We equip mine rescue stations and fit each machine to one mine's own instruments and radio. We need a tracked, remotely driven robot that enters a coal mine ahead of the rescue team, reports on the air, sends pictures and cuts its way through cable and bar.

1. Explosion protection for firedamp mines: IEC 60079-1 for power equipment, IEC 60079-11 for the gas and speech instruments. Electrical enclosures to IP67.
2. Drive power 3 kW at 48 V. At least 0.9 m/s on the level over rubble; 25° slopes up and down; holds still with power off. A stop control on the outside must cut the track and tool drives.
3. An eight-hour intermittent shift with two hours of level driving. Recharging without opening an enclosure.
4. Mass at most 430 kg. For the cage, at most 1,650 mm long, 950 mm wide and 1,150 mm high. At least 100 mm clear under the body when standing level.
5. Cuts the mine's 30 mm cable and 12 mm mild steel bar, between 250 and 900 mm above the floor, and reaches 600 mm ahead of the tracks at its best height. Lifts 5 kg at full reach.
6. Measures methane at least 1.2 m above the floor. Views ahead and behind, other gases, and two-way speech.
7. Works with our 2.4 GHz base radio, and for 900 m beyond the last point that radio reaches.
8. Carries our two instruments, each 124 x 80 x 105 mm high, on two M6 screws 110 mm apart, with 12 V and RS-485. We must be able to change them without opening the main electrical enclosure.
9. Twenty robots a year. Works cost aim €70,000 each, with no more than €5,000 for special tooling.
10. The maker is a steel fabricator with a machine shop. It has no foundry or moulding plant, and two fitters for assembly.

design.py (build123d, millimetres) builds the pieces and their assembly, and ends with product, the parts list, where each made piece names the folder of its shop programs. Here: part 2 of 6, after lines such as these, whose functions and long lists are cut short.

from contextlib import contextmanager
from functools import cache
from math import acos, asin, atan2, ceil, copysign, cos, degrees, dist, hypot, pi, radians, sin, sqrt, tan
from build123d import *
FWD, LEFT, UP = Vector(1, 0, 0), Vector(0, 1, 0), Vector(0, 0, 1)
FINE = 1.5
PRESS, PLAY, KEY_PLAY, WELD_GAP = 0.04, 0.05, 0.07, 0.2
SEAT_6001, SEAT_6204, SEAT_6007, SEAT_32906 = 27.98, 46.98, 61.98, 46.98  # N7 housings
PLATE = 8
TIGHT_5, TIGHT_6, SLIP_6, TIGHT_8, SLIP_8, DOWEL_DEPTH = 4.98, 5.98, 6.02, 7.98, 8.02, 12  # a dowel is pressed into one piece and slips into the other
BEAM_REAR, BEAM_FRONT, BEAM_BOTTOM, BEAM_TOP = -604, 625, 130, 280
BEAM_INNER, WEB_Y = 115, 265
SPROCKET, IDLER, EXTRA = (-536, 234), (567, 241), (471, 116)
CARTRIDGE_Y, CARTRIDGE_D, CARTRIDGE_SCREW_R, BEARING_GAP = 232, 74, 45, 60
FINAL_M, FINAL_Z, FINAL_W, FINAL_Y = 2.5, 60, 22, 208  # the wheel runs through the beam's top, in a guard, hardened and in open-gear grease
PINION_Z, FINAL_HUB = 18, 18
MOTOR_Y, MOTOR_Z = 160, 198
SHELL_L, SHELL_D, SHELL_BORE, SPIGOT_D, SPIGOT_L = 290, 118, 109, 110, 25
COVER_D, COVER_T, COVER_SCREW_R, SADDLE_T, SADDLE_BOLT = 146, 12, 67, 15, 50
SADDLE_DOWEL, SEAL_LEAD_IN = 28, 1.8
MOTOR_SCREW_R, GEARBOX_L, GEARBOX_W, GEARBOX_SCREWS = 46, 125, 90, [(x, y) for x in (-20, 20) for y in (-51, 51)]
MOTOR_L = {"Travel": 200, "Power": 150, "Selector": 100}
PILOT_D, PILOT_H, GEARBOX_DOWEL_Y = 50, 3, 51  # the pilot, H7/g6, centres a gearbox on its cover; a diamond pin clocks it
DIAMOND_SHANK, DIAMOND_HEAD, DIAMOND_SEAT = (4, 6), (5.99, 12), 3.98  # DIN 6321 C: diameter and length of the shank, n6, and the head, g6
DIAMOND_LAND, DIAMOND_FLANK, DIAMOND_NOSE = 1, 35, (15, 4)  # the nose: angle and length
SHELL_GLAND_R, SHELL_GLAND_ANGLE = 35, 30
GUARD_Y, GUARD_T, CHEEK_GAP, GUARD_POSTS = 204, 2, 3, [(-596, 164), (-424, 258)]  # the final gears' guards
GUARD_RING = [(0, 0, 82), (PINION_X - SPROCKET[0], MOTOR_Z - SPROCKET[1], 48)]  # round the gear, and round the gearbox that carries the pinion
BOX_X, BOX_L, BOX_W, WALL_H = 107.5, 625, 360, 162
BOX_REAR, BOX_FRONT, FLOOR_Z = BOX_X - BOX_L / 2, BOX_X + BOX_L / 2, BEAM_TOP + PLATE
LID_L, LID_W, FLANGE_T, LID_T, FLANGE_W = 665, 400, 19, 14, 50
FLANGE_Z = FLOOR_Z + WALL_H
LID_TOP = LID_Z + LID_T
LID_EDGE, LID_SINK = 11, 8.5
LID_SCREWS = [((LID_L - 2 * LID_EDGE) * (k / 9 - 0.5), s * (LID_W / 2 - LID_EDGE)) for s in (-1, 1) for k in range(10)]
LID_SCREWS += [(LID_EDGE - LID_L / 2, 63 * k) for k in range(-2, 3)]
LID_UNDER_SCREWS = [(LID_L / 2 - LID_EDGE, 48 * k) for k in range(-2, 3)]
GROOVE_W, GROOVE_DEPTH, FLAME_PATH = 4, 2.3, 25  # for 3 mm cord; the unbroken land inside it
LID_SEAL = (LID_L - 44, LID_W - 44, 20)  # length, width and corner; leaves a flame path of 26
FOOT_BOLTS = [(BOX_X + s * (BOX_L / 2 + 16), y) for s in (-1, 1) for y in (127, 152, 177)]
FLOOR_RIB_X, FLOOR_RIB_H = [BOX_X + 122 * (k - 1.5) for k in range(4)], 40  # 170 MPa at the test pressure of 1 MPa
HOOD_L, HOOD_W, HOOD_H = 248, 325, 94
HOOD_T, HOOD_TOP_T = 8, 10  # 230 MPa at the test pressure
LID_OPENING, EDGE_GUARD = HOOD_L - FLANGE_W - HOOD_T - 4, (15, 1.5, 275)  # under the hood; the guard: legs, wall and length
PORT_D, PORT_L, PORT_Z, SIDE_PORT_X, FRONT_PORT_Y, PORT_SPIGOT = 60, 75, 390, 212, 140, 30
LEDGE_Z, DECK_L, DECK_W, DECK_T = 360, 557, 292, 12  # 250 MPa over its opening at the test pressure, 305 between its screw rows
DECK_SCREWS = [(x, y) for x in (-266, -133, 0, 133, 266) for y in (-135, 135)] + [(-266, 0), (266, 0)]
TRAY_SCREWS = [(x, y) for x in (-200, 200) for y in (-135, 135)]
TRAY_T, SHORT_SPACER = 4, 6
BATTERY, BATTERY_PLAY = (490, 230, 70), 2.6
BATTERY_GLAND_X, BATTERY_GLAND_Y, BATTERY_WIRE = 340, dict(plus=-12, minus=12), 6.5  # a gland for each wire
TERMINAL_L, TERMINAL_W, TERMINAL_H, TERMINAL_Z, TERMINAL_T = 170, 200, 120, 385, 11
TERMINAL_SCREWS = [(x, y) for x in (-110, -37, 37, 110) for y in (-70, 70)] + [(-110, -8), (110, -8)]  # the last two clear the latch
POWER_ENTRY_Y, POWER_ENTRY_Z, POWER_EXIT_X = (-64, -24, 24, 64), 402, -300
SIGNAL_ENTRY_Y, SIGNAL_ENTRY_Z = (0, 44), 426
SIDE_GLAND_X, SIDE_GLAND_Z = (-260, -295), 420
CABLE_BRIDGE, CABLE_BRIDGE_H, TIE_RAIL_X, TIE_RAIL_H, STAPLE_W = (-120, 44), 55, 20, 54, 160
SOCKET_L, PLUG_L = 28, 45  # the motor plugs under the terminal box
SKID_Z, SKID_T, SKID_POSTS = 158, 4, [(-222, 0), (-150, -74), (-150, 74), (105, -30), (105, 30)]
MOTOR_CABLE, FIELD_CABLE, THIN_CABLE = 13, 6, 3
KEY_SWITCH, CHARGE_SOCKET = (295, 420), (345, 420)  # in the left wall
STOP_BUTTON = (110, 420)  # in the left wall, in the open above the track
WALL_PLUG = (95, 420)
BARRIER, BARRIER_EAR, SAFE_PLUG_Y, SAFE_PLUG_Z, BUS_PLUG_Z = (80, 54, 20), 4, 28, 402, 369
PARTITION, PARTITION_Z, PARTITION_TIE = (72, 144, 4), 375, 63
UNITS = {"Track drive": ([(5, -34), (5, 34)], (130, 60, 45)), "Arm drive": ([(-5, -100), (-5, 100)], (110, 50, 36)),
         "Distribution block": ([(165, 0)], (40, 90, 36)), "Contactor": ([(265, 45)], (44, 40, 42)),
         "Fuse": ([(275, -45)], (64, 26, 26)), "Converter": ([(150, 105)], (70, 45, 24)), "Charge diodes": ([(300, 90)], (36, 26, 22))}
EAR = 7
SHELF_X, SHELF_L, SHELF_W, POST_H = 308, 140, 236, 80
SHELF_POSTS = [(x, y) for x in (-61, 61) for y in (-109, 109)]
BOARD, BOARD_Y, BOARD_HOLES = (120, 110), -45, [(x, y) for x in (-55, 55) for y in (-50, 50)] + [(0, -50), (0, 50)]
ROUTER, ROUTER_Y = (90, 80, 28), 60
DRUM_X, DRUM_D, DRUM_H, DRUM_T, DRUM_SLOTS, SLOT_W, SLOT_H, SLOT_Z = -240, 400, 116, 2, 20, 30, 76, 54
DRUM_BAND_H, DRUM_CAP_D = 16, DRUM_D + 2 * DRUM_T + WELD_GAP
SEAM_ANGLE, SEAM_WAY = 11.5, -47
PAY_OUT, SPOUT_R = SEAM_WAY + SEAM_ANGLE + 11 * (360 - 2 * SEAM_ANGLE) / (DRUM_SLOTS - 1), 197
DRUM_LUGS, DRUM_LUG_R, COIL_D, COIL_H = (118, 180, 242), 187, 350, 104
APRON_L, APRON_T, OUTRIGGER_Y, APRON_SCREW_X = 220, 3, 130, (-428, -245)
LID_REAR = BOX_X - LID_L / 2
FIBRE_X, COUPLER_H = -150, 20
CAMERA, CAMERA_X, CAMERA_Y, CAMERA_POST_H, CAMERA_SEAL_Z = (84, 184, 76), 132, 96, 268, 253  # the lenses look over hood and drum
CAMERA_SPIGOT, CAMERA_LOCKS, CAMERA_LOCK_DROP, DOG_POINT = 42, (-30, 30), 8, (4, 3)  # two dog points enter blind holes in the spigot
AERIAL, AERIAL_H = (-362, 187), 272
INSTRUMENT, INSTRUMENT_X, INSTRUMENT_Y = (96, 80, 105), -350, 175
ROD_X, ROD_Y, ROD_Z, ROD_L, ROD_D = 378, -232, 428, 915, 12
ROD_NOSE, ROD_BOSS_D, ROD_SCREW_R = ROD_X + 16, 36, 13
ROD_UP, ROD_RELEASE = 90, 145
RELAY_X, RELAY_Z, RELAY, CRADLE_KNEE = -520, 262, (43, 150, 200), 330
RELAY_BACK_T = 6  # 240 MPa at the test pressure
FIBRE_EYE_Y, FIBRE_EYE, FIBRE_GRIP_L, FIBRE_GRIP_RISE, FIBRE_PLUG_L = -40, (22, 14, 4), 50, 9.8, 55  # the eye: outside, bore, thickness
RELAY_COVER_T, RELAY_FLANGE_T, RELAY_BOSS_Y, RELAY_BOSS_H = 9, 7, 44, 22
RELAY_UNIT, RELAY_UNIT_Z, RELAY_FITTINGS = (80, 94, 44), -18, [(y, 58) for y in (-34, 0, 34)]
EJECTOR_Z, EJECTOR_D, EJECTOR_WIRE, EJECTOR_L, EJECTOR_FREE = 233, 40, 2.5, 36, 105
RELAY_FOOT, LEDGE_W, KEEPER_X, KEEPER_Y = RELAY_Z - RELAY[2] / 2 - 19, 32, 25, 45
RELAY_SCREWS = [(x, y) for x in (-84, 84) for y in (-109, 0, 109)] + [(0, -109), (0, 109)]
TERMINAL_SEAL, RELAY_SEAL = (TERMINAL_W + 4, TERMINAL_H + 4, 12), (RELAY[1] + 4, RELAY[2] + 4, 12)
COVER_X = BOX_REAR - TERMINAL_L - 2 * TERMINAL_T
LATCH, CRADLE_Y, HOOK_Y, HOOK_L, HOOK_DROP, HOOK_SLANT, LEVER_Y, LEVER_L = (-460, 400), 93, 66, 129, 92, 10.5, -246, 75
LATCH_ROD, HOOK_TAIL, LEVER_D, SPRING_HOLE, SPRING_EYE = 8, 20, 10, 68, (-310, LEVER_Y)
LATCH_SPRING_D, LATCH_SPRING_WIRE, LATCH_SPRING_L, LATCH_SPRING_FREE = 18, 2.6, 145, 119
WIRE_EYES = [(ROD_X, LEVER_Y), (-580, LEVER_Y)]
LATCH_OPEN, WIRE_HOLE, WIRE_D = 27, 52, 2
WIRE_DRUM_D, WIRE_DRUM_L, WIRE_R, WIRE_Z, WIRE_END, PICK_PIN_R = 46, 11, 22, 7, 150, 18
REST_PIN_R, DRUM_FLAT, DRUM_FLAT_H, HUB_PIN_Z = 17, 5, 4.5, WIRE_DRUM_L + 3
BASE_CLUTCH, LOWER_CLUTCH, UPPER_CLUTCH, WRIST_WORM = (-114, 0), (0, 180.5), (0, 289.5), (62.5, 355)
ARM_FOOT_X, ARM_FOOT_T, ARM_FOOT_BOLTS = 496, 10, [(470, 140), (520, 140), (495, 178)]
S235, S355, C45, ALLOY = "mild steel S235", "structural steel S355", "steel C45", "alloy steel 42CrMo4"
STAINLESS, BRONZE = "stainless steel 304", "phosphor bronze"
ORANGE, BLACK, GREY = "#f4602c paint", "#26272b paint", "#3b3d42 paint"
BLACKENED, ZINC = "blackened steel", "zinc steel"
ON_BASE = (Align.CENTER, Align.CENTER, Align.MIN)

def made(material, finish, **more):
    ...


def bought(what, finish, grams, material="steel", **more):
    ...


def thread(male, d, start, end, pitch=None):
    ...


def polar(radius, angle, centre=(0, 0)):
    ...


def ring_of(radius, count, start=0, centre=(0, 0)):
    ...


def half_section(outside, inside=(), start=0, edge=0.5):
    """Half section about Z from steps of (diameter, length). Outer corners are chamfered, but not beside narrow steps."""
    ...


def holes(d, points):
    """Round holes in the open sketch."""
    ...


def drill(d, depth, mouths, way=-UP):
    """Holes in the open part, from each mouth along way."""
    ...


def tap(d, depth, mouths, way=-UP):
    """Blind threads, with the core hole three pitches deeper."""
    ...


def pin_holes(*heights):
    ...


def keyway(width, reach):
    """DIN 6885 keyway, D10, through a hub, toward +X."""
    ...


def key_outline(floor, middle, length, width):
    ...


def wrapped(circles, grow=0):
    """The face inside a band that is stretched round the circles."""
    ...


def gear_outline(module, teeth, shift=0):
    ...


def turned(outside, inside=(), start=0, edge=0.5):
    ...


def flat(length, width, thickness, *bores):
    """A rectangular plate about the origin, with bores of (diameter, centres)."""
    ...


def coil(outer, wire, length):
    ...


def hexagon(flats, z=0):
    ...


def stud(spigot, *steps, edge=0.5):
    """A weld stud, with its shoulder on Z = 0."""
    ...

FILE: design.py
@made(C45, BLACKENED)
def make_bearing_cartridge():
    inner = WEB_Y - CARTRIDGE_Y
    with BuildPart() as cartridge:
        revolve(half_section([(CARTRIDGE_D - PLAY, inner), (108, 10), (CARTRIDGE_D, 87 - inner)], [(SEAT_6007, 14), (55, BEARING_GAP), (SEAT_6007, 23)]), Axis.Z)
        drill(9, 10, [(*p, inner + 10) for p in ring_of(CARTRIDGE_SCREW_R, 4, 45)])
    return cartridge.part


@made(S355, BLACKENED)
def make_bearing_spacer():
    return turned([(42, BEARING_GAP)], [(35.2, BEARING_GAP)])


@bought("DIN 3760 shaft seal 45 x 62 x 8", "black rubber", 22, "rubber NBR")
def make_sprocket_seal():
    return turned([(62, 8)], [(54, 6), (45, 2)], edge=0)


@made(C45, BLACKENED)
def make_sprocket_washer():
    return turned([(50, 6)], [(17, 6)])


@made(C45, BLACKENED)
def make_gear_retainer():
    return turned([(42, 3)], [(10.5, 3)])


@bought("DIN 440 wide washer 6.6 x 22 x 2", ZINC, 5)
def make_pinion_washer():
    return turned([(22, 2)], [(6.6, 2)], edge=0)


@made(ALLOY, BLACKENED)
def make_final_gear():
    with BuildPart() as gear:
        extrude(gear_outline(FINAL_M, FINAL_Z), FINAL_W)
        revolve(half_section([(50, FINAL_HUB)], start=-FINAL_HUB, edge=0), Axis.Z)
        Hole(15)
        drill(24, FINAL_W, [(*p, FINAL_W) for p in ring_of(44, 6, 30)])
        keyway(8, 18.3)
    return gear.part


@made(ALLOY, BLACKENED)
def make_final_pinion():
    with BuildPart() as pinion:
        extrude(gear_outline(FINAL_M, PINION_Z), FINAL_W)
        Hole(10.01)
        keyway(6, 12.8)
    return pinion.part


def gear_guard(side):
    """Drawn in the side view about the final gear: an inboard plate, and a rim that reaches out to the web, but is narrower above the beam."""
    pinion, posts = GUARD_RING[1], [(x - SPROCKET[0], z - SPROCKET[1]) for x, z in GUARD_POSTS]
    with BuildPart() as guard:
        with BuildSketch():
            add(wrapped(GUARD_RING, GUARD_T))
            for post in posts:
                add(wrapped([(0, 0, 25), (*post, 8)]))
            holes(56, [(0, 0)])
            holes(2 * pinion[2] - 2, [pinion[:2]])
            holes(6.6, posts)
        extrude(amount=-side * GUARD_T)
        with BuildSketch():
            add(wrapped(GUARD_RING, GUARD_T))
            add(wrapped(GUARD_RING), mode=Mode.SUBTRACT)
        extrude(amount=-side * (WEB_Y - PLATE - 1 - GUARD_Y))
        with Locations((0, BEAM_TOP - PLATE - 2 - SPROCKET[1] + 50, -side * (FINAL_Y + FINAL_W + CHEEK_GAP - 0.5 - GUARD_Y + 25))):
            Box(200, 100, 50, mode=Mode.SUBTRACT)
    return guard.part


@made(S235, BLACK)
def make_right_gear_guard():
    return gear_guard(-1)


@made(S235, BLACK)
def make_left_gear_guard():
    return gear_guard(1)


@made(S235, BLACK)
def make_gear_cheek():  # it closes the guard's outer side above the beam
    with BuildPart() as cheek:
        with BuildSketch():
            add(wrapped(GUARD_RING, GUARD_T))
            with Locations((0, BEAM_TOP - PLATE - SPROCKET[1])):
                Rectangle(200, 100, align=(Align.CENTER, Align.MIN), mode=Mode.INTERSECT)
        extrude(amount=GUARD_T)
    return cheek.part


@made(S235, BLACK)
def make_guard_post():
    length = WEB_Y - PLATE - GUARD_Y - GUARD_T
    with BuildPart() as post:
        Cylinder(6, length, align=ON_BASE)
        tap(6, 12, [(0, 0, length)])
    return post.part


# ---------------------------------------------------------------- motors in their flameproof shells

COVER_SCREWS = ring_of(COVER_SCREW_R, 6, 30)


@made(S355, BLACK)
def make_shell_tube():
    """Its seats are cut to size after the saddles are welded on."""
    seat = SPIGOT_L + 2
    with BuildPart() as tube:
        revolve(half_section([(SHELL_D - 2, SADDLE_T), (SHELL_D, SHELL_L - 2 * SADDLE_T), (SHELL_D - 2, SADDLE_T)],
                             [(SPIGOT_D, seat), (SHELL_BORE, SHELL_L - 2 * seat), (SPIGOT_D, seat)], edge=0), Axis.Z)
        with Locations(Plane.XY, Plane((0, 0, SHELL_L), x_dir=FWD, z_dir=-UP)):  # lead-ins of 20 degrees for the O-rings
            Cone(SPIGOT_D / 2 + SEAL_LEAD_IN * tan(radians(20)), SPIGOT_D / 2, SEAL_LEAD_IN, align=ON_BASE, mode=Mode.SUBTRACT)
    return tube.part


@made(S355, BLACK)
def make_shell_saddle():
    foot = WEB_Y - PLATE - MOTOR_Y
    with BuildPart() as saddle:
        with BuildSketch():
            Circle(COVER_D / 2)
            Rectangle(foot, 2 * SADDLE_BOLT + 24, align=(Align.MIN, Align.CENTER))
            holes(SHELL_D - 2 + WELD_GAP, [(0, 0)])
            holes(6, COVER_SCREWS)
        extrude(amount=SADDLE_T)
        tap(10, 15, [(foot, s * SADDLE_BOLT, SADDLE_T / 2) for s in (-1, 1)], -FWD)
        drill(TIGHT_6, DOWEL_DEPTH, [(foot, s * SADDLE_DOWEL, SADDLE_T / 2) for s in (-1, 1)], -FWD)
    return saddle.part


def shell_cover_section(inside, *pilot):
    """The spigot is the flame path; the O-ring lies at its root."""
    spigot = SPIGOT_D - 0.1
    return half_section([(spigot, SPIGOT_L - 4.7), (SPIGOT_D - 3.2, 2.7), (spigot, 2), (COVER_D, COVER_T), *pilot], inside, -COVER_T - SPIGOT_L)


@made(S355, BLACKENED)
def make_shell_front_cover():
    with BuildPart() as cover:
        revolve(shell_cover_section([(50, 3), (19.3, 27 + PILOT_H), (30, 7)], (PILOT_D - 0.02, PILOT_H)), Axis.Z)
        drill(6.6, COVER_T, COVER_SCREWS)
        tap(6, 8, GEARBOX_SCREWS)
        drill(DIAMOND_SEAT, 8.5, [(0, GEARBOX_DOWEL_Y)])
        tap(5, 10, [(*p, -COVER_T - SPIGOT_L) for p in ring_of(MOTOR_SCREW_R, 4, 45)], UP)
    return cover.part


@bought("DIN 6321 C hardened diamond locating pin 6 x 12", "steel", 2.2)
def make_diamond_pin():
    """The lands lie along X. It is pressed in with them square to the line to the pilot, so the gearbox is free along that line."""
    (_, shank), (head, height), (taper, nose) = DIAMOND_SHANK, DIAMOND_HEAD, DIAMOND_NOSE
    slope = tan(radians(DIAMOND_FLANK))
    waist = DIAMOND_LAND / 2 + slope * sqrt(head ** 2 - DIAMOND_LAND ** 2) / 2
    with BuildPart() as pin:
        revolve(half_section([DIAMOND_SHANK, DIAMOND_HEAD], start=-shank, edge=0), Axis.Z)
        chamfer(pin.edges().sort_by(Axis.Z)[0], 0.5)
        chamfer(pin.edges().sort_by(Axis.Z)[-1], nose * tan(radians(taper)), nose, reference=pin.faces().sort_by(Axis.Z)[-1])
        with BuildSketch():
            Circle(head)
            Polygon((waist / slope, 0), (0, waist), (-waist / slope, 0), (0, -waist), mode=Mode.SUBTRACT)
        extrude(amount=height, mode=Mode.SUBTRACT)
    return pin.part


@made(S355, BLACKENED)
def make_shell_back_cover():
    with BuildPart() as cover:
        revolve(shell_cover_section([(98, SPIGOT_L), (0, COVER_T)]), Axis.Z)
        drill(6.6, COVER_T, COVER_SCREWS)
        drill(20, COVER_T, [polar(SHELL_GLAND_R, SHELL_GLAND_ANGLE)])
    return cover.part


@bought("ORING 106.8x2", "black rubber", 1.3, "rubber NBR")
def make_shell_seal():
    with BuildPart() as seal:
        Torus((SPIGOT_D - 1.2) / 2, 1)
    return seal.part


@bought("DIN 3760 shaft seal 19 x 30 x 7", "black rubber", 7, "rubber NBR")
def make_motor_seal():
    return turned([(30, 7)], [(25, 5), (19, 2)], edge=0)


def stator(length):
    with BuildPart() as case:
        with BuildSketch():
            Rectangle(90, 90)
            Circle(52, mode=Mode.INTERSECT)
            holes(5.5, ring_of(MOTOR_SCREW_R, 4, 45))
        extrude(amount=-length)
        Cylinder(24.98, 2.5, align=ON_BASE)
        drill(16, length, [(*p, -8) for p in ring_of(MOTOR_SCREW_R + 2, 4, 45)])
        drill(19.1, 13, [(0, 0, 3)])
        drill(48.4, length - 50, [(0, 0, -10)])
    return case.part


def rotor(length):
    with BuildPart() as shaft:
        revolve(half_section([(48, length - 50.4), (19, 77.2)], start=40.2 - length), Axis.Z)
        extrude(key_outline(8, 56, 40, 14), 5, mode=Mode.SUBTRACT)
    return shaft.part


def gearbox_case():
    with BuildPart() as case:
        revolve(half_section([(120, 10), (84, GEARBOX_L - 50)]), Axis.Z)
        with Locations((0, 0, GEARBOX_L)):
            Cylinder(GEARBOX_W / 2, GEARBOX_W, rotation=(0, 90, 0))
            Cylinder(32, GEARBOX_W + 4, rotation=(0, 90, 0))
        drill(6.6, 10, GEARBOX_SCREWS, UP)
        drill(SLIP_6, 10, [(0, s * GEARBOX_DOWEL_Y) for s in (-1, 1)], UP)
        drill(PILOT_D, PILOT_H + 0.5, [(0, 0, 0)], UP)
        drill(36.1, GEARBOX_L - 5, [(0, 0, 0)], UP)
        drill(20.1, 90, [(-30, 0, GEARBOX_L)], FWD)
    return case.part


def gearbox_input():
    with BuildPart() as hub:
        revolve(half_section([(36, GEARBOX_L - 14.5)], start=4), Axis.Z)
        with BuildSketch():
            Circle(9.5)
            with Locations((13, 0)):
                Rectangle(10, 20, mode=Mode.SUBTRACT)
        extrude(amount=32, mode=Mode.SUBTRACT)
    return hub.part


def gearbox_output(reach):
    with BuildPart() as shaft:
        revolve(half_section([(20, reach + 29.8)], start=-29.8), Axis.Z)
        extrude(key_outline(7, reach - 11, 20, 6), 5.5)
        drill(6, 18, [(0, 0, reach)])
    return shaft.part


TRAVEL_MOTOR = "brushless servo motor 48 V 1500 W 3000 rpm with encoder and spring brake"
POWER_MOTOR = "brushless servo motor 48 V 750 W 3000 rpm with absolute multi-turn encoder"
SELECTOR_MOTOR = "brushless servo motor 48 V 50 W 3000 rpm with absolute multi-turn encoder"
GEARBOX = "right-angle planetary gearbox with clamp hub and 50 H7 pilot bore, size 90, {}:1"
RATIO = {"Travel": 10, "Power": 12, "Selector": 100}
OUTPUT_L = {"Travel": FINAL_Y + FINAL_W - MOTOR_Y, "Power": 130, "Selector": 115}


@bought(TRAVEL_MOTOR, "black paint", 4300)
def make_travel_stator():
    return stator(MOTOR_L["Travel"])


@bought(TRAVEL_MOTOR, "steel", 1300)
def make_travel_rotor():
    return rotor(MOTOR_L["Travel"])


@bought(GEARBOX.format(RATIO["Travel"]), "#6b5a50 paint", 2800)
def make_travel_gearbox():
    return gearbox_case()


@bought(GEARBOX.format(RATIO["Travel"]), "steel", 450)
def make_travel_input():
    return gearbox_input()


@bought(GEARBOX.format(RATIO["Travel"]), "steel", 350,
        threads=[thread(False, 6, (0, 0, OUTPUT_L["Travel"]), (0, 0, OUTPUT_L["Travel"] - 18))])
def make_travel_output():
    return gearbox_output(OUTPUT_L["Travel"])


@bought(POWER_MOTOR, "black paint", 2500)
def make_power_stator():
    return stator(MOTOR_L["Power"])


@bought(POWER_MOTOR, "steel", 700)
def make_power_rotor():
    return rotor(MOTOR_L["Power"])


@bought(GEARBOX.format(RATIO["Power"]), "#6b5a50 paint", 2900)
def make_power_gearbox():
    return gearbox_case()


@bought(GEARBOX.format(RATIO["Power"]), "steel", 450)
def make_power_input():
    return gearbox_input()


@bought(GEARBOX.format(RATIO["Power"]), "steel", 350)
def make_power_output():
    return gearbox_output(OUTPUT_L["Power"])


@bought(SELECTOR_MOTOR, "black paint", 900)
def make_selector_stator():
    return stator(MOTOR_L["Selector"])


@bought(SELECTOR_MOTOR, "steel", 300)
def make_selector_rotor():
    return rotor(MOTOR_L["Selector"])


@bought(GEARBOX.format(RATIO["Selector"]), "#6b5a50 paint", 3100)
def make_selector_gearbox():
    return gearbox_case()


@bought(GEARBOX.format(RATIO["Selector"]), "steel", 450)
def make_selector_input():
    return gearbox_input()


@bought(GEARBOX.format(RATIO["Selector"]), "steel", 350)
def make_selector_output():
    return gearbox_output(OUTPUT_L["Selector"])


# ---------------------------------------------------------------- electric box

WALL_Z = FLOOR_Z + WALL_H / 2


@made(S355, ORANGE)
def make_box_floor():
    return flat(BOX_L + 56, BOX_W + 20, PLATE, (9, [(x - BOX_X, s * y) for x, y in FOOT_BOLTS for s in (-1, 1)]))


@made(S355, ORANGE)
def make_floor_rib():  # under the floor, between the beams
    half = BEAM_INNER - 2
    with BuildPart() as rib:
        with BuildSketch():
            Polygon((half, 0), (-half, 0), (-half, -14), (-70, -FLOOR_RIB_H), (70, -FLOOR_RIB_H), (half, -14), align=None)
        extrude(amount=PLATE)
    return rib.part


@made(S355, ORANGE)
def make_floor_gusset():  # it carries a floor rib on to the wall, and leads the battery in
    wall, foot, height = BOX_W / 2 - PLATE, BATTERY[1] / 2 + BATTERY_PLAY, LEDGE_Z - FLOOR_Z
    with BuildPart() as gusset:
        with BuildSketch():
            Polygon((foot, 0), (wall, 0), (wall, height), (foot + 30, height), (foot, 20), align=None)
        extrude(amount=PLATE)
    return gusset.part


@made(S235, ORANGE)
def make_skid_post():
    with BuildPart() as post:
        Cylinder(7, BEAM_TOP - SKID_Z - SKID_T, align=ON_BASE)
        tap(6, 12, [(0, 0, 0)], UP)
    return post.part


@made(S355, BLACK)
def make_skid_plate():  # it keeps rubble off the motor cables and their plugs
    with BuildPart() as plate:
        with BuildSketch():
            with Locations((-102, 0)):
                RectangleRounded(444, 168, 10)
            with Locations((63, 0)):
                RectangleRounded(114, 310, 10)
            holes(6.6, SKID_POSTS)
        extrude(amount=SKID_T)
    return plate.part


@made(S355, ORANGE)
def make_left_wall():
    return flat(BOX_L, WALL_H, PLATE, (PORT_SPIGOT + WELD_GAP, [(SIDE_PORT_X - BOX_X, PORT_Z - WALL_Z)]),
                (20, [(x - BOX_X, z - WALL_Z) for x, z in (KEY_SWITCH, CHARGE_SOCKET, STOP_BUTTON)]))


@made(S355, ORANGE)
def make_right_wall():
    return flat(BOX_L, WALL_H, PLATE, (PORT_SPIGOT + WELD_GAP, [(SIDE_PORT_X - BOX_X, PORT_Z - WALL_Z)]),
                (ROD_BOSS_D + WELD_GAP, [(ROD_X - BOX_X, ROD_Z - WALL_Z)]), (20, [(WALL_PLUG[0] - BOX_X, WALL_PLUG[1] - WALL_Z)]))


@made(S355, ORANGE)
def make_front_wall():
    return flat(BOX_W - 2 * PLATE, WALL_H, PLATE, (PORT_SPIGOT + WELD_GAP, [(s * FRONT_PORT_Y, PORT_Z - WALL_Z) for s in (-1, 1)]))


@made(S355, ORANGE)
def make_rear_wall():
    return flat(BOX_W - 2 * PLATE, WALL_H, PLATE, (20, [(y, POWER_ENTRY_Z - WALL_Z) for y in POWER_ENTRY_Y]),
                (12, [(y, SIGNAL_ENTRY_Z - WALL_Z) for y in SIGNAL_ENTRY_Y]))


@made(S235, ORANGE)
def make_wall_rib():
    return flat(10, 10, WALL_H)


@made(S355, ORANGE)
def make_deck_ledge():
    with BuildPart() as ledge:
        with BuildSketch():
            Rectangle(BOX_L - 2 * PLATE, BOX_W - 2 * PLATE)
            RectangleRounded(BATTERY[0] + 12, BATTERY[1] + 10, 5, mode=Mode.SUBTRACT)
            holes(8, DECK_SCREWS + TRAY_SCREWS)
        extrude(amount=PLATE)
    return ledge.part


def seal_line(size, grow=0):
    length, width, corner = size
    with BuildSketch() as line:
        RectangleRounded(length + 2 * grow, width + 2 * grow, corner + grow)
    return line.face()


def seal_groove(size, top):
    extrude(Pos(0, 0, top) * (seal_line(size, GROOVE_W / 2) - seal_line(size, -GROOVE_W / 2)), GROOVE_DEPTH, dir=-UP, mode=Mode.SUBTRACT)


def cord_seal(size):
    path = seal_line(size).outer_wire()
    with BuildPart() as seal:
        with BuildSketch(Plane(path @ 0, z_dir=path % 0)):
            Circle(1.5)
        sweep(path=path)
    return seal.part


def spliced_cord(size):
    length = round(2 * (size[0] + size[1]) - (8 - 2 * pi) * size[2])
    return bought(f"O-ring cord 3 mm, spliced to {length} mm", "black rubber", round(length / 110), "rubber NBR")


@made(S355, ORANGE)
def make_box_flange():
    with BuildPart() as flange:
        with BuildSketch():
            RectangleRounded(LID_L, LID_W, 2)
            RectangleRounded(LID_L - 2 * FLANGE_W, LID_W - 2 * FLANGE_W, 10, mode=Mode.SUBTRACT)
            holes(8, LID_SCREWS)
            holes(6.6, LID_UNDER_SCREWS)
        extrude(amount=FLANGE_T)
        seal_groove(LID_SEAL, FLANGE_T)
    return flange.part


@spliced_cord(LID_SEAL)
def make_lid_seal():
    return cord_seal(LID_SEAL)


@made(S355, ORANGE)
def make_lid():
    with BuildPart() as lid:
        with BuildSketch():
            RectangleRounded(LID_L, LID_W, 2)
            with Locations((LID_L / 2 - FLANGE_W - LID_OPENING / 2, 0)):
                RectangleRounded(LID_OPENING, LID_W - 2 * FLANGE_W, 10, mode=Mode.SUBTRACT)
            holes(30 + WELD_GAP, [(CAMERA_X - BOX_X, s * CAMERA_Y) for s in (-1, 1)])
            holes(20, [(FIBRE_X - BOX_X, 0)])
        extrude(amount=LID_T)
        with Locations(*[(*p, LID_T) for p in LID_SCREWS]):
            CounterBoreHole(4.5, 7, LID_SINK)
        tap(6, 8, LID_UNDER_SCREWS, UP)
    return lid.part


@bought("self-adhesive rubber edge guard, angle 15 x 15 x 1.5, 275 long", "black rubber", 15, "rubber NBR")
def make_edge_guard():  # the cables from the hood pass over it
    leg, wall, length = EDGE_GUARD
    with BuildPart() as guard:
        with BuildSketch(Plane.XZ):
            Polygon((0, 0), (wall - leg, 0), (wall - leg, -wall), (wall, -wall), (wall, leg - wall), (0, leg - wall), align=None)
        extrude(amount=length / 2, both=True)
        fillet(guard.edges().filter_by(Axis.Y).group_by(Axis.X)[-1].sort_by(Axis.Z)[0], wall)
    return guard.part


@made(S355, ORANGE)
def make_hood_side():
    return flat(HOOD_L, HOOD_H - HOOD_TOP_T, HOOD_T)


@made(S355, ORANGE)
def make_hood_end():
    return flat(HOOD_W - 2 * HOOD_T, HOOD_H - HOOD_TOP_T, HOOD_T)


@made(S355, ORANGE)
def make_hood_top():
    return flat(HOOD_L, HOOD_W, HOOD_TOP_T)


@made(S355, ORANGE, threads=[thread(False, 48, (0, 0, PORT_L - 5), (0, 0, PORT_L - 17), FINE)])
def make_sensor_port():
    return turned([(PORT_SPIGOT, PLATE), (PORT_D, PORT_L - 5)],
                  [(20, 24), (18, 12), (32, PORT_L - 59), (44.6, 10), (48.6, 4), (48, 12)], start=-PLATE)


@made(S355, ORANGE, threads=[thread(True, 48, (0, 0, -16), (0, 0, -3), FINE)])
def make_port_ring():
    with BuildPart() as ring:
        revolve(half_section([(48, 13), (45.6, 3), (PORT_D, 5)], [(18, 21)], start=-16), Axis.Z)
    return ring.part


@bought("toughened glass disc 44 x 10, cemented", "dark grey glass", 38, "glass")
def make_port_glass():
    return turned([(44, 10)])


@bought("infrared range sensor M18, 12 V 0.4 W, 0.1 to 1.5 m, with lead", "black plastic", 45, "brass",
        threads=[thread(True, 18, (0, 0, 0), (0, 0, 26), 1)])
def make_range_sensor():
    with BuildPart() as sensor:
        Cylinder(9, 34, align=ON_BASE)
        extrude(hexagon(22, 26), 4)
    return sensor.part


@made(S235, ORANGE)
def make_battery_stop():
    return flat(10, 10, 80)


@bought("LiFePO4 battery 48 V 40 Ah with protection board, thermistors, two sunk handles and lead", "blue plastic", 15500, "ABS")
def make_battery():
    with BuildPart() as battery:
        Box(*BATTERY, align=ON_BASE)
        with Locations(*[(s * 180, 0, BATTERY[2]) for s in (-1, 1)]):
            Box(56, 100, 56, mode=Mode.SUBTRACT)
            Box(14, 100, 8, align=(Align.CENTER, Align.CENTER, Align.MAX))
    return battery.part


@made("foam", "black foam")
def make_battery_pad():
    return flat(300, BATTERY[1] - 10, 14)


@made("rubber NBR", "black rubber")
def make_battery_buffer():  # it takes up the weldment's scatter round the battery
    return flat(140, 18, 3)


@made(S355, ORANGE)
def make_battery_deck():
    with BuildPart() as deck:
        with BuildSketch():
            RectangleRounded(DECK_L, DECK_W, 8)
            holes(9, DECK_SCREWS + TRAY_SCREWS)
            holes(12, [(BATTERY_GLAND_X - BOX_X, y) for y in BATTERY_GLAND_Y.values()])
        extrude(amount=DECK_T)
    return deck.part


def ears(centre, size):
    return [(centre[0] + s * (size[0] / 2 + EAR), centre[1]) for s in (-1, 1)]


@made(S235, ZINC)
def make_apparatus_tray():
    with BuildPart() as tray:
        with BuildSketch():
            with Locations((BOX_X + 32, 0)):
                RectangleRounded(DECK_L - 64, DECK_W, 8)
            holes(9, [(BOX_X + x, y) for x, y in TRAY_SCREWS])
            holes(46, [(BATTERY_GLAND_X, 0)])
            holes(4, [p for centres, size in UNITS.values() for centre in centres for p in ears(centre, size)])
            holes(4, [(SHELF_X + x, y) for x, y in SHELF_POSTS])
        extrude(amount=TRAY_T)
    return tray.part


def staple(d, height):
    with BuildPart() as rod:
        with BuildLine(Plane.XZ):
            FilletPolyline((-STAPLE_W / 2, 0), (-STAPLE_W / 2, height), (STAPLE_W / 2, height), (STAPLE_W / 2, 0), radius=2 * d)
        with BuildSketch():
            with Locations((-STAPLE_W / 2, 0)):
                Circle(d / 2)
        sweep()
    return rod.part


@made(S235, ORANGE)
def make_cable_bridge():
    return staple(6, CABLE_BRIDGE_H)


@made(S235, ZINC)
def make_tie_rail():
    return staple(4, TIE_RAIL_H)


@bought("rubber-lined P-clip for 6 mm cable", ZINC, 4)
def make_cable_clip():
    with BuildPart() as loop:
        with Locations((0, 2, 0)):
            Box(12, 16, 1.6, align=ON_BASE)
        with Locations((0, 10, 4.5)):
            Cylinder(4.5, 12, rotation=(0, 90, 0))
        drill(6, 12, [(6, 10, 4.5)], -FWD)
        Hole(2.25)
    return loop.part


@made(S235, ZINC)
def make_spacer():
    return turned([(16, 10)], [(8.4, 10)])


@made(S235, ZINC)
def make_short_spacer():
    return turned([(16, SHORT_SPACER)], [(8.4, SHORT_SPACER)])


@bought("steel hexagon spacer, 80 long, male and female threads of 4", ZINC, 33,
        threads=[thread(True, 4, (0, 0, 0), (0, 0, -8)), thread(False, 4, (0, 0, POST_H), (0, 0, POST_H - 10))])
def make_shelf_post():
    with BuildPart() as post:
        extrude(hexagon(8), POST_H)
        revolve(half_section([(4, 8)], start=-8, edge=0), Axis.Z)
        drill(4, 10, [(0, 0, POST_H)])
    return post.part


@made(S235, ZINC)
def make_upper_shelf():
    return flat(SHELF_L, SHELF_W, TRAY_T, (4.5, SHELF_POSTS), (4.2, [(x, BOARD_Y + y) for x, y in BOARD_HOLES]), (4, ears((0, ROUTER_Y), ROUTER)))


def make_standoff():
    return turned([(4.2, 10)], [(3, 10)], edge=0)


@made("FR4", "green")
def make_controller_board():
    return flat(*BOARD, 1.6, (3.2, BOARD_HOLES))


def cased_unit(size, screw=4.5, ear=3):
    """A bought unit with a fixing ear at each end."""
    with BuildPart() as unit:
        with BuildSketch():
            RectangleRounded(size[0] + 4 * EAR, min(size[1] - 8, 30), 3)
            holes(screw, ears((0, 0), size))
        extrude(amount=ear)
        with BuildSketch():
            RectangleRounded(size[0], size[1], 3)
        extrude(amount=size[2])
    return unit.part


@bought("servo drive 48 V 35 A, 70 A peak, CAN, with brake output", "black paint", 520, "aluminium")
def make_track_drive():
    return cased_unit(UNITS["Track drive"][1])


@bought("servo drive 48 V 20 A, 40 A peak, CAN", "black paint", 260, "aluminium")
def make_arm_drive():
    return cased_unit(UNITS["Arm drive"][1])


@bought("two-pole distribution block 80 V 100 A with four fused ways", "grey plastic", 190, "PA6")
def make_distribution_block():
    return cased_unit(UNITS["Distribution block"][1])


@bought("sealed DC contactor switch 100 A, coil 12 V 4 W", "black plastic", 190, "PA6")
def make_contactor():
    return cased_unit(UNITS["Contactor"][1])


@bought("covered fuse holder 80 V with fuses of 70 A, 10 A and 5 A", "red plastic", 70, "PA6")
def make_fuse():
    return cased_unit(UNITS["Fuse"][1])


@bought("blocking diode module 100 V 30 A, two diodes in series, on an insulated base", "black plastic", 60, "PA6")
def make_charge_diodes():  # current can only flow toward the battery, so the charging socket's pins are dead
    return cased_unit(UNITS["Charge diodes"][1])


@bought("DC converter 48 V to 12 V 60 W", "aluminium", 160, "aluminium")
def make_converter():
    return cased_unit(UNITS["Converter"][1])


@bought("industrial router 12 V 6 W with fibre port, three powered ports and a radio whose aerial port is isolated and intrinsically safe", "dark blue paint", 260)
def make_router():
    return cased_unit(ROUTER)


@bought("three-channel isolating barrier: intrinsically safe 12 V 0.5 A supplies and RS-485 isolators, needing no earth, with screw-locked plugs", "blue plastic", 110, "PA6")
def make_barrier_block():
    return cased_unit(BARRIER, ear=BARRIER_EAR)


@made(S235, ORANGE)
def make_terminal_partition():  # safe plugs above, the unprotected one below: 85 apart round its edge, where IEC 60079-11 asks 50
    length, width, thickness = PARTITION
    with BuildPart() as plate:
        with BuildSketch():
            Rectangle(length, width, align=(Align.MIN, Align.CENTER))
            Rectangle(2 * BARRIER[2] + 1, BARRIER[0] + 1, mode=Mode.SUBTRACT)
            Rectangle(2 * BARRIER_EAR + 1, BARRIER[0] + 4 * EAR + 1, mode=Mode.SUBTRACT)
            holes(5, [(PARTITION_TIE, s * 5.5) for s in (-1, 1)])
        extrude(amount=thickness)
    return plate.part


def hollow_section(width, height, wall):
    with BuildSketch() as section:
        RectangleRounded(width, height, 2 * wall)
        RectangleRounded(width - 2 * wall, height - 2 * wall, wall, mode=Mode.SUBTRACT)
    return section.sketch

@made(S355, ORANGE)
def make_terminal_box():
    start = BOX_REAR - TERMINAL_L
    with BuildPart() as box:
        extrude(hollow_section(TERMINAL_W, TERMINAL_H, PLATE), TERMINAL_L)
        drill(20, PLATE, [(y, -TERMINAL_H / 2, POWER_EXIT_X - start) for y in POWER_ENTRY_Y], LEFT)
        for s in (-1, 1):
            drill(12, PLATE + 2, [(s * TERMINAL_W / 2, SIDE_GLAND_Z - TERMINAL_Z, x - start) for x in SIDE_GLAND_X], FWD * -s)
    return box.part


def flange_frame(width, height, screws, hole, thickness, seal):
    with BuildPart() as frame:
        with BuildSketch():
            RectangleRounded(width + 38, height + 38, 5)
            RectangleRounded(*[side - GROOVE_W - 2 * FLAME_PATH for side in seal[:2]], 5, mode=Mode.SUBTRACT)
            holes(hole, screws)
        extrude(amount=thickness)
        seal_groove(seal, thickness)
    return frame.part


@made(S355, ORANGE)
def make_terminal_flange():
    return flange_frame(TERMINAL_W, TERMINAL_H, TERMINAL_SCREWS, 6, TERMINAL_T, TERMINAL_SEAL)


@spliced_cord(TERMINAL_SEAL)
def make_terminal_seal():
    return cord_seal(TERMINAL_SEAL)


@made(S355, ORANGE)
def make_terminal_cover():
    with BuildPart() as cover:
        with BuildSketch():
            RectangleRounded(TERMINAL_W + 38, TERMINAL_H + 38, 5)
            holes(6.6, TERMINAL_SCREWS)
        extrude(amount=TERMINAL_T)
        tap(4, 5.8, [(*p, TERMINAL_T) for p in ears((0, 0), BARRIER)])
    return cover.part


@bought("flameproof emergency stop switch, 1 NC, 12 V 3 A", "red plastic", 110, "brass", threads=[thread(True, 20, (0, 0, 0), (0, 0, -18), FINE)])
def make_stop_button():
    return turned([(20, 18), (30, 22), (16, 10), (40, 12)], start=-18, edge=1)


@bought("flameproof stopping plug with collar, 20 x 1.5", ORANGE, 75, threads=[thread(True, 20, (0, 0, 0), (0, 0, -10), FINE)])
def make_wall_plug():
    """It shuts the port for the pressure test."""
    with BuildPart() as plug:
        revolve(half_section([(20, 10), (36, 4)], start=-10), Axis.Z)
        extrude(hexagon(22, 4), 6)
    return plug.part


@bought("flameproof keyed motor socket, 3 x 30 A and 6 signal contacts, with potted lead", "nickel", 90, "brass",
        threads=[thread(True, 20, (0, 0, 0), (0, 0, -8), FINE), thread(True, 24, (0, 0, SOCKET_L), (0, 0, SOCKET_L + 12), FINE)])
def make_motor_socket():
    with BuildPart() as body:
        revolve(half_section([(20, 8), (24, SOCKET_L + 12)], start=-8), Axis.Z)
        extrude(hexagon(27), 6)
    return body.part


@bought("flameproof keyed angled motor plug, 3 x 30 A and 6 signal contacts, with coupling nut", "nickel", 170, "brass",
        threads=[thread(False, 24, (0, 0, 0), (0, 0, 12), FINE)])
def make_motor_plug():
    elbow = TERMINAL_Z - TERMINAL_H / 2 - SOCKET_L - BEAM_TOP + CABLE_BRIDGE_H
    with BuildPart() as plug:
        revolve(half_section([(31, 22), (26, elbow - 9)], [(24, 12), (0, elbow + 1)], edge=1), Axis.Z)
        with Locations(Plane((0, 0, elbow), z_dir=FWD)):
            Cylinder(10.5, PLUG_L, align=ON_BASE)
    return plug.part


@bought("flameproof fibre bulkhead coupler, sealed LC socket outside and potted pigtail inside", "brass", 70, "brass",
        threads=[thread(True, 20, (0, 0, 0), (0, 0, -LID_T), FINE), thread(True, 16, (0, 0, COUPLER_H - 10), (0, 0, COUPLER_H), 1)])
def make_fibre_coupler():
    with BuildPart() as coupler:
        revolve(half_section([(20, LID_T), (16, COUPLER_H)], start=-LID_T), Axis.Z)
        extrude(hexagon(24), 7)
    return coupler.part


@bought("flameproof sealed key switch 60 V 5 A, with leads", "nickel", 95, "brass", threads=[thread(True, 20, (0, 0, 0), (0, 0, -18), FINE)])
def make_key_switch():
    with BuildPart() as switch:
        revolve(half_section([(20, 18), (28, 12)], start=-18, edge=1), Axis.Z)
        with Locations((0, 0, 12)):
            Box(10, 2.5, 16, mode=Mode.SUBTRACT)
    return switch.part


@bought("flameproof two-pole charging socket 60 V 16 A, with sealed screw cap and leads", "nickel", 120, "brass",
        threads=[thread(True, 20, (0, 0, 0), (0, 0, -18), FINE)])
def make_charge_socket():
    return turned([(20, 18), (28, 4), (32, 14)], start=-18, edge=1)


# ---------------------------------------------------------------- drum, cameras, instruments, rod and relay box

@made(S235, ORANGE)
def make_outrigger():
    height = LID_TOP - APRON_T - FLANGE_Z
    with BuildPart() as bar:
        Box(height, 12, APRON_L - 5, align=ON_BASE)
        tap(5, 11, [(height / 2, 0, LID_REAR - x) for x in APRON_SCREW_X], -FWD)
    return bar.part


@made(S235, ORANGE)
def make_drum_apron():
    with BuildPart() as apron:
        with BuildSketch():
            with Locations((LID_REAR - (APRON_L + 0.5) / 2, 0)):
                RectangleRounded(APRON_L - 0.5, LID_W, 2)
            holes(6.6, [polar(DRUM_LUG_R, a, (DRUM_X, 0)) for a in DRUM_LUGS])
            holes(5.5, [(x, s * OUTRIGGER_Y) for x in APRON_SCREW_X for s in (-1, 1)])
            holes(12.5, [AERIAL])
        extrude(amount=APRON_T)
    return apron.part


@made(S235, ORANGE)
def make_drum_wall():
    """The bar that carries the seam is wider than the others."""
    span = degrees(SLOT_W / (DRUM_D / 2 - DRUM_T / 2))
    with BuildPart() as wall:
        revolve(half_section([(DRUM_D, DRUM_H)], [(DRUM_D - 2 * DRUM_T, DRUM_H)], edge=0), Axis.Z)
        with BuildSketch(Plane.XY.offset(SLOT_Z)):
            with PolarLocations(0, DRUM_SLOTS, SEAM_ANGLE, 360 - 2 * SEAM_ANGLE, endpoint=True):
                Polygon(polar(100, -span / 2), polar(DRUM_D, -span / 2), polar(DRUM_D, span / 2), polar(100, span / 2), align=None)
        extrude(amount=SLOT_H / 2, both=True, mode=Mode.SUBTRACT)
    return wall.part


@made(S235, ORANGE)
def make_drum_top():
    return turned([(DRUM_CAP_D, 3)], edge=0)


@made(S235, ORANGE)
def make_drum_band():
    """The skirt of the drum's top."""
    return turned([(DRUM_CAP_D, DRUM_BAND_H)], [(DRUM_CAP_D - 2 * DRUM_T, DRUM_BAND_H)], edge=0)


@made(S355, ORANGE)
def make_drum_lug():
    with BuildPart() as lug:
        with BuildSketch():
            with Locations((DRUM_LUG_R + 6, 0)):
                RectangleRounded(30, 24, 3)
            Circle(DRUM_D / 2 - DRUM_T - 0.1, mode=Mode.INTERSECT)
            holes(6, [(DRUM_LUG_R, 0)])
        extrude(amount=PLATE)
    return lug.part


@made("foam", "white foam")
def make_coil_pad():  # it carries the pack in the drum
    with BuildPart() as pad:
        with BuildSketch():
            Circle(DRUM_D / 2 - DRUM_T - 0.2)
            with Locations(*[Rot(0, 0, angle) * Pos(DRUM_LUG_R + 6, 0) for angle in DRUM_LUGS]):
                RectangleRounded(31, 25, 3, mode=Mode.SUBTRACT)
            holes(220, [(0, 0)])
            holes(14, [(APRON_SCREW_X[1] - DRUM_X, s * OUTRIGGER_Y) for s in (-1, 1)])
        extrude(amount=DRUM_H - COIL_H)
    return pad.part


@bought("centre-pull cassette of 1000 m optical fibre, 2.4 mm, with LC plugs on 3 mm tails and a guide tube to its rim", "#1f4fd0 plastic", 4500, "PVC")
def make_fibre_pack():
    with BuildPart() as pack:
        revolve(half_section([(COIL_D, COIL_H)], [(220, COIL_H)], edge=2), Axis.Z)
        with Locations(Plane((*polar(COIL_D / 2 - 5, PAY_OUT), SLOT_Z + COIL_H - DRUM_H), z_dir=(*polar(1, PAY_OUT), 0))):
            Cylinder(7, SPOUT_R - COIL_D / 2 + 5, align=ON_BASE)  # keeps the fibre off the slot's edges
    return pack.part


@made(S355, ORANGE)
def make_camera_post():
    with BuildPart() as post:
        revolve(half_section([(30, LID_T), (52, 22), (36, CAMERA_POST_H - 22)],
                             [(20, LID_T + CAMERA_SEAL_Z - 1.3), (23.3, 2.6), (20, CAMERA_POST_H - CAMERA_SEAL_Z - 1.3)], start=-LID_T), Axis.Z)
        for angle in CAMERA_LOCKS:
            drill(6, 12, [(*polar(18, angle), CAMERA_POST_H - CAMERA_LOCK_DROP)], -Vector(polar(1, angle)))
    return post.part


@bought("ORING 20x2", "black rubber", 0.3, "rubber NBR")
def make_camera_seal():
    with BuildPart() as seal:
        Torus(11, 1)
    return seal.part


MINE_CAMERA = "flameproof network camera with LED lamp, 12 V 8 W"
CAMERA_WINDOWS = [(CAMERA[0] / 2 - 4, s * 44, CAMERA[2] / 2) for s in (-1, 1)]


@bought(MINE_CAMERA, BLACK, 2100, "stainless steel")
def make_camera():
    with BuildPart() as camera:
        Box(*CAMERA, align=ON_BASE)
        fillet(camera.edges(), 2)
        with Locations(*[Plane(p, z_dir=FWD) for p in CAMERA_WINDOWS]):
            Cylinder(27, 6, align=ON_BASE)
        drill(44, 6, CAMERA_WINDOWS, FWD)
        with BuildSketch(Plane((-CAMERA[0] / 2, 0, CAMERA[2] / 2), x_dir=LEFT, z_dir=FWD)):  # the back cover's seam and its four flush screws
            Rectangle(CAMERA[1] - 5, CAMERA[2] - 5)
            Rectangle(CAMERA[1] - 6.5, CAMERA[2] - 6.5, mode=Mode.SUBTRACT)
            with GridLocations(CAMERA[1] - 20, CAMERA[2] - 20, 2, 2):
                Circle(3.5)
                Circle(2.8, mode=Mode.SUBTRACT)
                RegularPolygon(1.2, 6)
        extrude(amount=1, mode=Mode.SUBTRACT)
        revolve(half_section([(20 - PLAY, CAMERA_SPIGOT)], start=-CAMERA_SPIGOT, edge=0), Axis.Z)  # the spigot is the flame path
        for angle in CAMERA_LOCKS:
            drill(DOG_POINT[0] + 0.1, DOG_POINT[1] - 0.3, [(*polar(10, 90 + angle), -CAMERA_LOCK_DROP)], -Vector(polar(1, 90 + angle)))
    return camera.part


@bought("ISO 4028 dog-point set screw, 6 x 12", BLACKENED, 2, threads=[thread(True, 6, (0, 0, 0), (0, 0, DOG_POINT[1] - 12))])
def make_camera_screw():
    with BuildPart() as screw:
        revolve(half_section([DOG_POINT, (6, 12 - DOG_POINT[1])], start=-12, edge=0), Axis.Z)
        extrude(hexagon(3, -3), 3, mode=Mode.SUBTRACT)
    return screw.part


@bought(MINE_CAMERA, "black glass", 15, "glass")
def make_camera_lens():
    return turned([(44, 4)], edge=0)


@bought(MINE_CAMERA, "white plastic", 15, "PC")
def make_camera_lamp():
    return turned([(44, 4)], edge=0)


@bought("2.4 GHz whip aerial with spring foot and coax lead", "light grey plastic", 120, "PC", threads=[thread(True, 12, (0, 0, 0), (0, 0, -12))])
def make_aerial():
    return turned([(12, 12), (22, 8), (15, 130), (7, 40), (17, 30), (7, 22), (10, AERIAL_H - 230)], start=-12, edge=1)


def instrument():
    with BuildPart() as unit:
        add(cased_unit(INSTRUMENT, 6.6))
        drill(5, 2, [(x, INSTRUMENT[1] / 2, INSTRUMENT[2] / 2 + z) for x, z in ring_of(12, 6) + ring_of(24, 12)], -LEFT)
    return unit.part


@bought("intrinsically safe audio unit with loudspeaker and microphone, 12 V 3 W, RS-485", "dark grey paint", 1400)
def make_audio_unit():
    return instrument()


@bought("intrinsically safe multi-gas instrument, 12 V 2 W, RS-485", "dark grey paint", 1400)
def make_gas_instrument():
    return instrument()


@made(S355, ORANGE)
def make_rod_boss():
    with BuildPart() as boss:
        revolve(half_section([(ROD_BOSS_D, PLATE + 2), (42, 26)], [(12.1, 29), (15.3, 2.6), (12.1, 4.4)], start=-PLATE - 2), Axis.Z)
        tap(4, 9, [(*p, -PLATE - 2) for p in ring_of(ROD_SCREW_R, 4, 45)], UP)
        drill(TIGHT_5, 18, [(0, -REST_PIN_R, 26)])
    return boss.part


@bought("ORING 12x2", "black rubber", 0.2, "rubber NBR")
def make_rod_seal():
    with BuildPart() as seal:
        Torus(7, 1)
    return seal.part


ROD_MOTOR = "self-locking worm gear motor 12 V 10 W, 1 rpm, 15 N m, with three cam switches: down, up and release"


@bought(ROD_MOTOR, ZINC, 520)
def make_rod_motor():
    with BuildPart() as motor:
        with BuildSketch():
            with Locations((9, 0)):
                RectangleRounded(60, 40, 6)
            holes(4.5, ring_of(ROD_SCREW_R, 4, 45))
        extrude(amount=33)
        with Locations(Plane((39, 0, 17), z_dir=FWD)):
            Cylinder(15.5, 57, align=ON_BASE)
        drill(12.1, 25, [(0, 0, 0)], UP)
    return motor.part


@bought(ROD_MOTOR, "steel", 80)
def make_rod_motor_shaft():
    with BuildPart() as shaft:
        revolve(half_section([(12, 77.8)], start=-53), Axis.Z)
        pin_holes(-45)
    return shaft.part


ROD_HUB_Y = -BOX_W / 2 - 27
WIRE_PULL = sum(s * dist(polar(WIRE_HOLE, 270 - turn, LATCH), (WIRE_EYES[1][0], BEAM_TOP + 11)) for s, turn in ((1, 0), (-1, LATCH_OPEN)))
DRUM_TURN, DRUM_REST = degrees(WIRE_PULL / WIRE_R), degrees(acos((DRUM_FLAT + 2.5) / REST_PIN_R)) - 90
PICK_PIN_ANGLE = 90 - ROD_RELEASE + DRUM_TURN - degrees(asin(5 / PICK_PIN_R))


@made(S355, ORANGE)
def make_rod_hub():
    seat = ROD_HUB_Y - ROD_Y
    with BuildPart() as hub:
        revolve(half_section([(26, seat + 18)], [(12.02, 17), (0, seat + 1)]), Axis.Z)
        drill(ROD_D + 0.1, 40, [(20, 0, seat)], -FWD)
        drill(6, 16, [(0, 0, seat + 18)])
        drill(TIGHT_5, 13, [(0, 13, HUB_PIN_Z)], -LEFT)
        pin_holes(8)
    return hub.part


@made(BRONZE, ORANGE)
def make_wire_drum():  # the latch's spring draws its flat against a pin in the boss; a screw holds the wire's end
    with BuildPart() as drum:
        revolve(half_section([(WIRE_DRUM_D, WIRE_Z - 1.2), (2 * WIRE_R - WIRE_D, 2.4), (WIRE_DRUM_D, WIRE_DRUM_L - WIRE_Z - 1.2)],
                             [(26.3, WIRE_DRUM_L)], edge=0.3), Axis.Z)
        with Locations((DRUM_FLAT, 0, 0)):
            Box(WIRE_DRUM_D, WIRE_DRUM_D, DRUM_FLAT_H, align=(Align.MIN, Align.CENTER, Align.MIN), mode=Mode.SUBTRACT)
        drill(TIGHT_5, WIRE_DRUM_L, [(*polar(PICK_PIN_R, PICK_PIN_ANGLE - DRUM_REST), WIRE_DRUM_L)])
        drill(4, 12, [(*polar(WIRE_DRUM_D / 2, WIRE_END - DRUM_REST), WIRE_Z)], -Vector(polar(1, WIRE_END - DRUM_REST)))
    return drum.part


@made(STAINLESS, BLACKENED)
def make_sensor_rod():
    return turned([(ROD_D, ROD_L)], [(ROD_D - 3, ROD_L)], edge=0)


@bought("rubber cable sleeve for 6 mm cable in a 9 mm bore", "black rubber", 0.6, "rubber NBR")
def make_rod_grommet():
    return turned([(ROD_D, 3), (ROD_D - 3, 8)], [(6, 11)], start=-3, edge=0)


METHANE = "intrinsically safe infrared methane sensor 12 V 1 W, RS-485, with tube clamp and lead"


@bought(METHANE, "stainless steel", 190, "stainless steel", threads=[thread(True, 36, (0, 0, 50), (0, 0, 60), FINE)])
def make_methane_sensor():
    with BuildPart() as sensor:
        with BuildSketch(Plane.XZ):
            Polygon((0, 0), (6, 0), (6, -20), (9, -20), (9, 12), (13, 12), (13, 28), (21, 42), (21, 50), (18, 50), (18, 60), (0, 60), align=None)
        revolve(axis=Axis.Z)
    return sensor.part


@bought(METHANE, "#d3202a plastic", 35, "PC", threads=[thread(False, 36, (0, 0, 0), (0, 0, 10), FINE)])
def make_sensor_guard():
    with BuildPart() as guard:
        revolve(half_section([(48, 30)], [(36, 10), (0, 20)], edge=1.5), Axis.Z)
        drill(4, 8, [(*p, 30) for p in ring_of(16, 10) + ring_of(7, 4)])
    return guard.part


@made(S355, ORANGE)
def make_relay_cradle():
    """Drawn from the face of the terminal cover; its foot carries the relay box's front edge."""
    back, foot = RELAY_X - COVER_X, RELAY_FOOT
    with BuildPart() as cradle:
        with BuildSketch():
            Polygon((0, 420), (LATCH[0] - COVER_X - 18, 420), (back, CRADLE_KNEE), (back, foot - 8), (back - 20, foot - 8), (back - 20, foot - 28),
                    (back + EJECTOR_L, foot - 28), (back + EJECTOR_L, 320), (0, 370), align=None)
            holes(16.3, [(LATCH[0] - COVER_X, LATCH[1])])
        extrude(amount=6)
    return cradle.part


@made(S235, BLACK)
def make_relay_ledge():
    """The heads of two screws keep the relay box's foot on it, and are low enough for the box to tip over them."""
    with BuildPart() as ledge:
        Box(LEDGE_W, PLATE, 2 * CRADLE_Y + 6)
        drill(6, PLATE, [(LEDGE_W / 2 - KEEPER_X, PLATE / 2, s * KEEPER_Y) for s in (-1, 1)], -LEFT)
    return ledge.part


@made(S235, BLACK)
def make_relay_guide():
    return flat(30, 6, 30)


@made(S235, ORANGE)
def make_ejector_bar():
    return flat(2 * CRADLE_Y + 6, EJECTOR_D, 5, (12 + WELD_GAP, [(0, 0)]))


@made(S235, ORANGE)
def make_ejector_seat():  # the spring's end coil grips it
    return stud((12, 5), (EJECTOR_D - 2 * EJECTOR_WIRE + 0.1, 4), (32, 12))


@made(STAINLESS, "stainless steel")
def make_ejector_spring():  # 75 N; it tips the relay box off even 30 degrees downhill, which takes 46 N
    return coil(EJECTOR_D, EJECTOR_WIRE, EJECTOR_L)


@made(S235, ORANGE)
def make_latch_shaft():
    with BuildPart() as shaft:
        revolve(half_section([(16, CRADLE_Y + 32 - LEVER_Y)], start=LEVER_Y - 10, edge=0), Axis.Z)
        drill(LATCH_ROD + 0.1, 20, [(*polar(10, -HOOK_SLANT), s * HOOK_Y) for s in (-1, 1)], -Vector(polar(1, -HOOK_SLANT)))
        drill(LEVER_D + 0.2, 20, [(0, 10, LEVER_Y)], -LEFT)
    return shaft.part


@made(S235, ZINC)
def make_latch_collar():
    with BuildPart() as collar:
        revolve(half_section([(28, 12)], [(16.1, 12)]), Axis.Z)
        drill(6, 14, [(14, 0, 6)], -FWD)
    return collar.part


HOOK_REACH = HOOK_L / cos(radians(HOOK_SLANT))
HOOK_LEG = HOOK_DROP - HOOK_L * tan(radians(HOOK_SLANT))


@made(S235, ORANGE, threads=[thread(True, LATCH_ROD, (-HOOK_TAIL, 0, 0), (HOOK_TAIL, 0, 0))])
def make_latch_hook():
    """It slopes down to within 1 of the relay box's flange, so that the box can't jump off its ledge. Two nuts set its reach."""
    with BuildPart() as hook:
        with BuildLine():
            FilletPolyline((-HOOK_TAIL, 0), (HOOK_REACH, 0), polar(HOOK_LEG, 90 - HOOK_SLANT, (HOOK_REACH, 0)), radius=2 * LATCH_ROD)
        with BuildSketch(Plane.YZ.offset(-HOOK_TAIL)):
            Circle(LATCH_ROD / 2)
        sweep()
    return hook.part


@made(S355, ORANGE)
def make_latch_lever():
    with BuildPart() as lever:
        revolve(half_section([(LEVER_D, LEVER_L + 14)], start=-8, edge=0), Axis.Z)
        drill(3, LEVER_D, [(LEVER_D / 2, 0, z) for z in (WIRE_HOLE, SPRING_HOLE)], -FWD)
    return lever.part


@made("spring steel", ZINC)
def make_latch_spring():  # it holds the hooks down with 6 N m; ejector and box ask 2 on a climb of 30 degrees
    return coil(LATCH_SPRING_D, LATCH_SPRING_WIRE, LATCH_SPRING_L)


@bought("eye bolt with a 6 x 8 thread", ZINC, 14, threads=[thread(True, 6, (0, 0, 0), (0, 0, -8))])
def make_wire_eye():
    with BuildPart() as eye:
        revolve(half_section([(6, 8), (13, 5)], start=-8, edge=0), Axis.Z)
        with Locations((0, 0, 11)):
            Torus(6.5, 2.5, rotation=(0, 90, 0))
    return eye.part


@made(S355, ORANGE)
def make_relay_case():
    with BuildPart() as case:
        extrude(hollow_section(RELAY[1], RELAY[2], 5), RELAY[0])
        drill(26, 5, [(RELAY_BOSS_Y, RELAY[2] / 2, RELAY[0] / 2)], -LEFT)
    return case.part


@made(S355, ORANGE)
def make_relay_boss():
    return turned([(26 - WELD_GAP, 5), (32, RELAY_BOSS_H)], [(20, RELAY_BOSS_H + 5)], start=-5, edge=0)


@made(S355, ORANGE)
def make_relay_back():
    with BuildPart() as back:
        with BuildSketch():
            RectangleRounded(RELAY[1], RELAY[2], 10)
        extrude(amount=RELAY_BACK_T)
    return back.part


@made(S235, ORANGE)
def make_fibre_eye():
    outside, bore, thickness = FIBRE_EYE
    with BuildPart() as eye:
        with BuildSketch():
            Circle(outside / 2)
            Rectangle(outside, outside / 2, align=(Align.CENTER, Align.MAX))
            holes(bore, [(0, 0)])
        extrude(amount=thickness)
    return eye.part


@bought("lace-up wire-mesh grip for 3 mm fibre, 400 N, with a ferruled wire-rope loop", "stainless steel", 2)
def make_fibre_grip():
    """It swings on the eye into line with the pull, and leaves the loop to the plug slack."""
    with BuildPart() as grip:
        Torus(7.5, 0.75, rotation=(90, 0, 0))
        with Locations((0, 0, FIBRE_GRIP_RISE)):
            Cylinder(THIN_CABLE / 2 + 0.6, FIBRE_GRIP_L, rotation=(0, 90, 0))
        drill(THIN_CABLE, FIBRE_GRIP_L, [(FIBRE_GRIP_L / 2, 0, FIBRE_GRIP_RISE)], -FWD)
    return grip.part


@bought("sealed LC fibre plug in a steel shell, with coupling nut and boot", "black rubber", 45, threads=[thread(False, 16, (0, 0, 0), (0, 0, 10), 1)])
def make_fibre_plug():
    with BuildPart() as plug:
        with BuildSketch(Plane.XZ):
            Polygon((0, 10), (8, 10), (8, 0), (11, 0), (11, 14), (7, 16), (7, 30), (3, FIBRE_PLUG_L), (0, FIBRE_PLUG_L), align=None)
        revolve(axis=Axis.Z)
    return plug.part


@made(S355, ORANGE)
def make_relay_flange():
    return flange_frame(RELAY[1], RELAY[2], RELAY_SCREWS, 6.6, RELAY_FLANGE_T, RELAY_SEAL)


@spliced_cord(RELAY_SEAL)
def make_relay_seal():
    return cord_seal(RELAY_SEAL)


@made(S355, ORANGE)
def make_relay_cover():
    with BuildPart() as cover:
        with BuildSketch():
            RectangleRounded(RELAY[1] + 38, RELAY[2] + 38, 5)
            holes(6, RELAY_SCREWS)
            holes(20, RELAY_FITTINGS)
        extrude(amount=RELAY_COVER_T)
        tap(3, 4, [(y, x, 0) for x, y in ears((RELAY_UNIT_Z, 0), RELAY_UNIT)], UP)
    return cover.part


@bought("fibre to radio relay with its own protected battery, blocking diodes in its charging input and an isolated aerial port", "dark blue paint", 550)
def make_relay_unit():
    return cased_unit(RELAY_UNIT, 3.4)


@bought("flameproof 2.4 GHz stub aerial with coax lead", "black plastic", 90, "PC", threads=[thread(True, 20, (0, 0, 0), (0, 0, -18), FINE)])
def make_relay_aerial():  # it points up once the box lies on its back
    return turned([(20, 18), (28, 12), (16, 68)], start=-18, edge=1)


# ---------------------------------------------------------------- arm: frame

ARM_HUBS = [LOWER_CLUTCH, UPPER_CLUTCH, WRIST_WORM]


@made(S355, BLACK)
def make_arm_foot():
    return flat(88, 390, ARM_FOOT_T, (9, [(x - ARM_FOOT_X, s * y) for x, y in ARM_FOOT_BOLTS for s in (-1, 1)]))
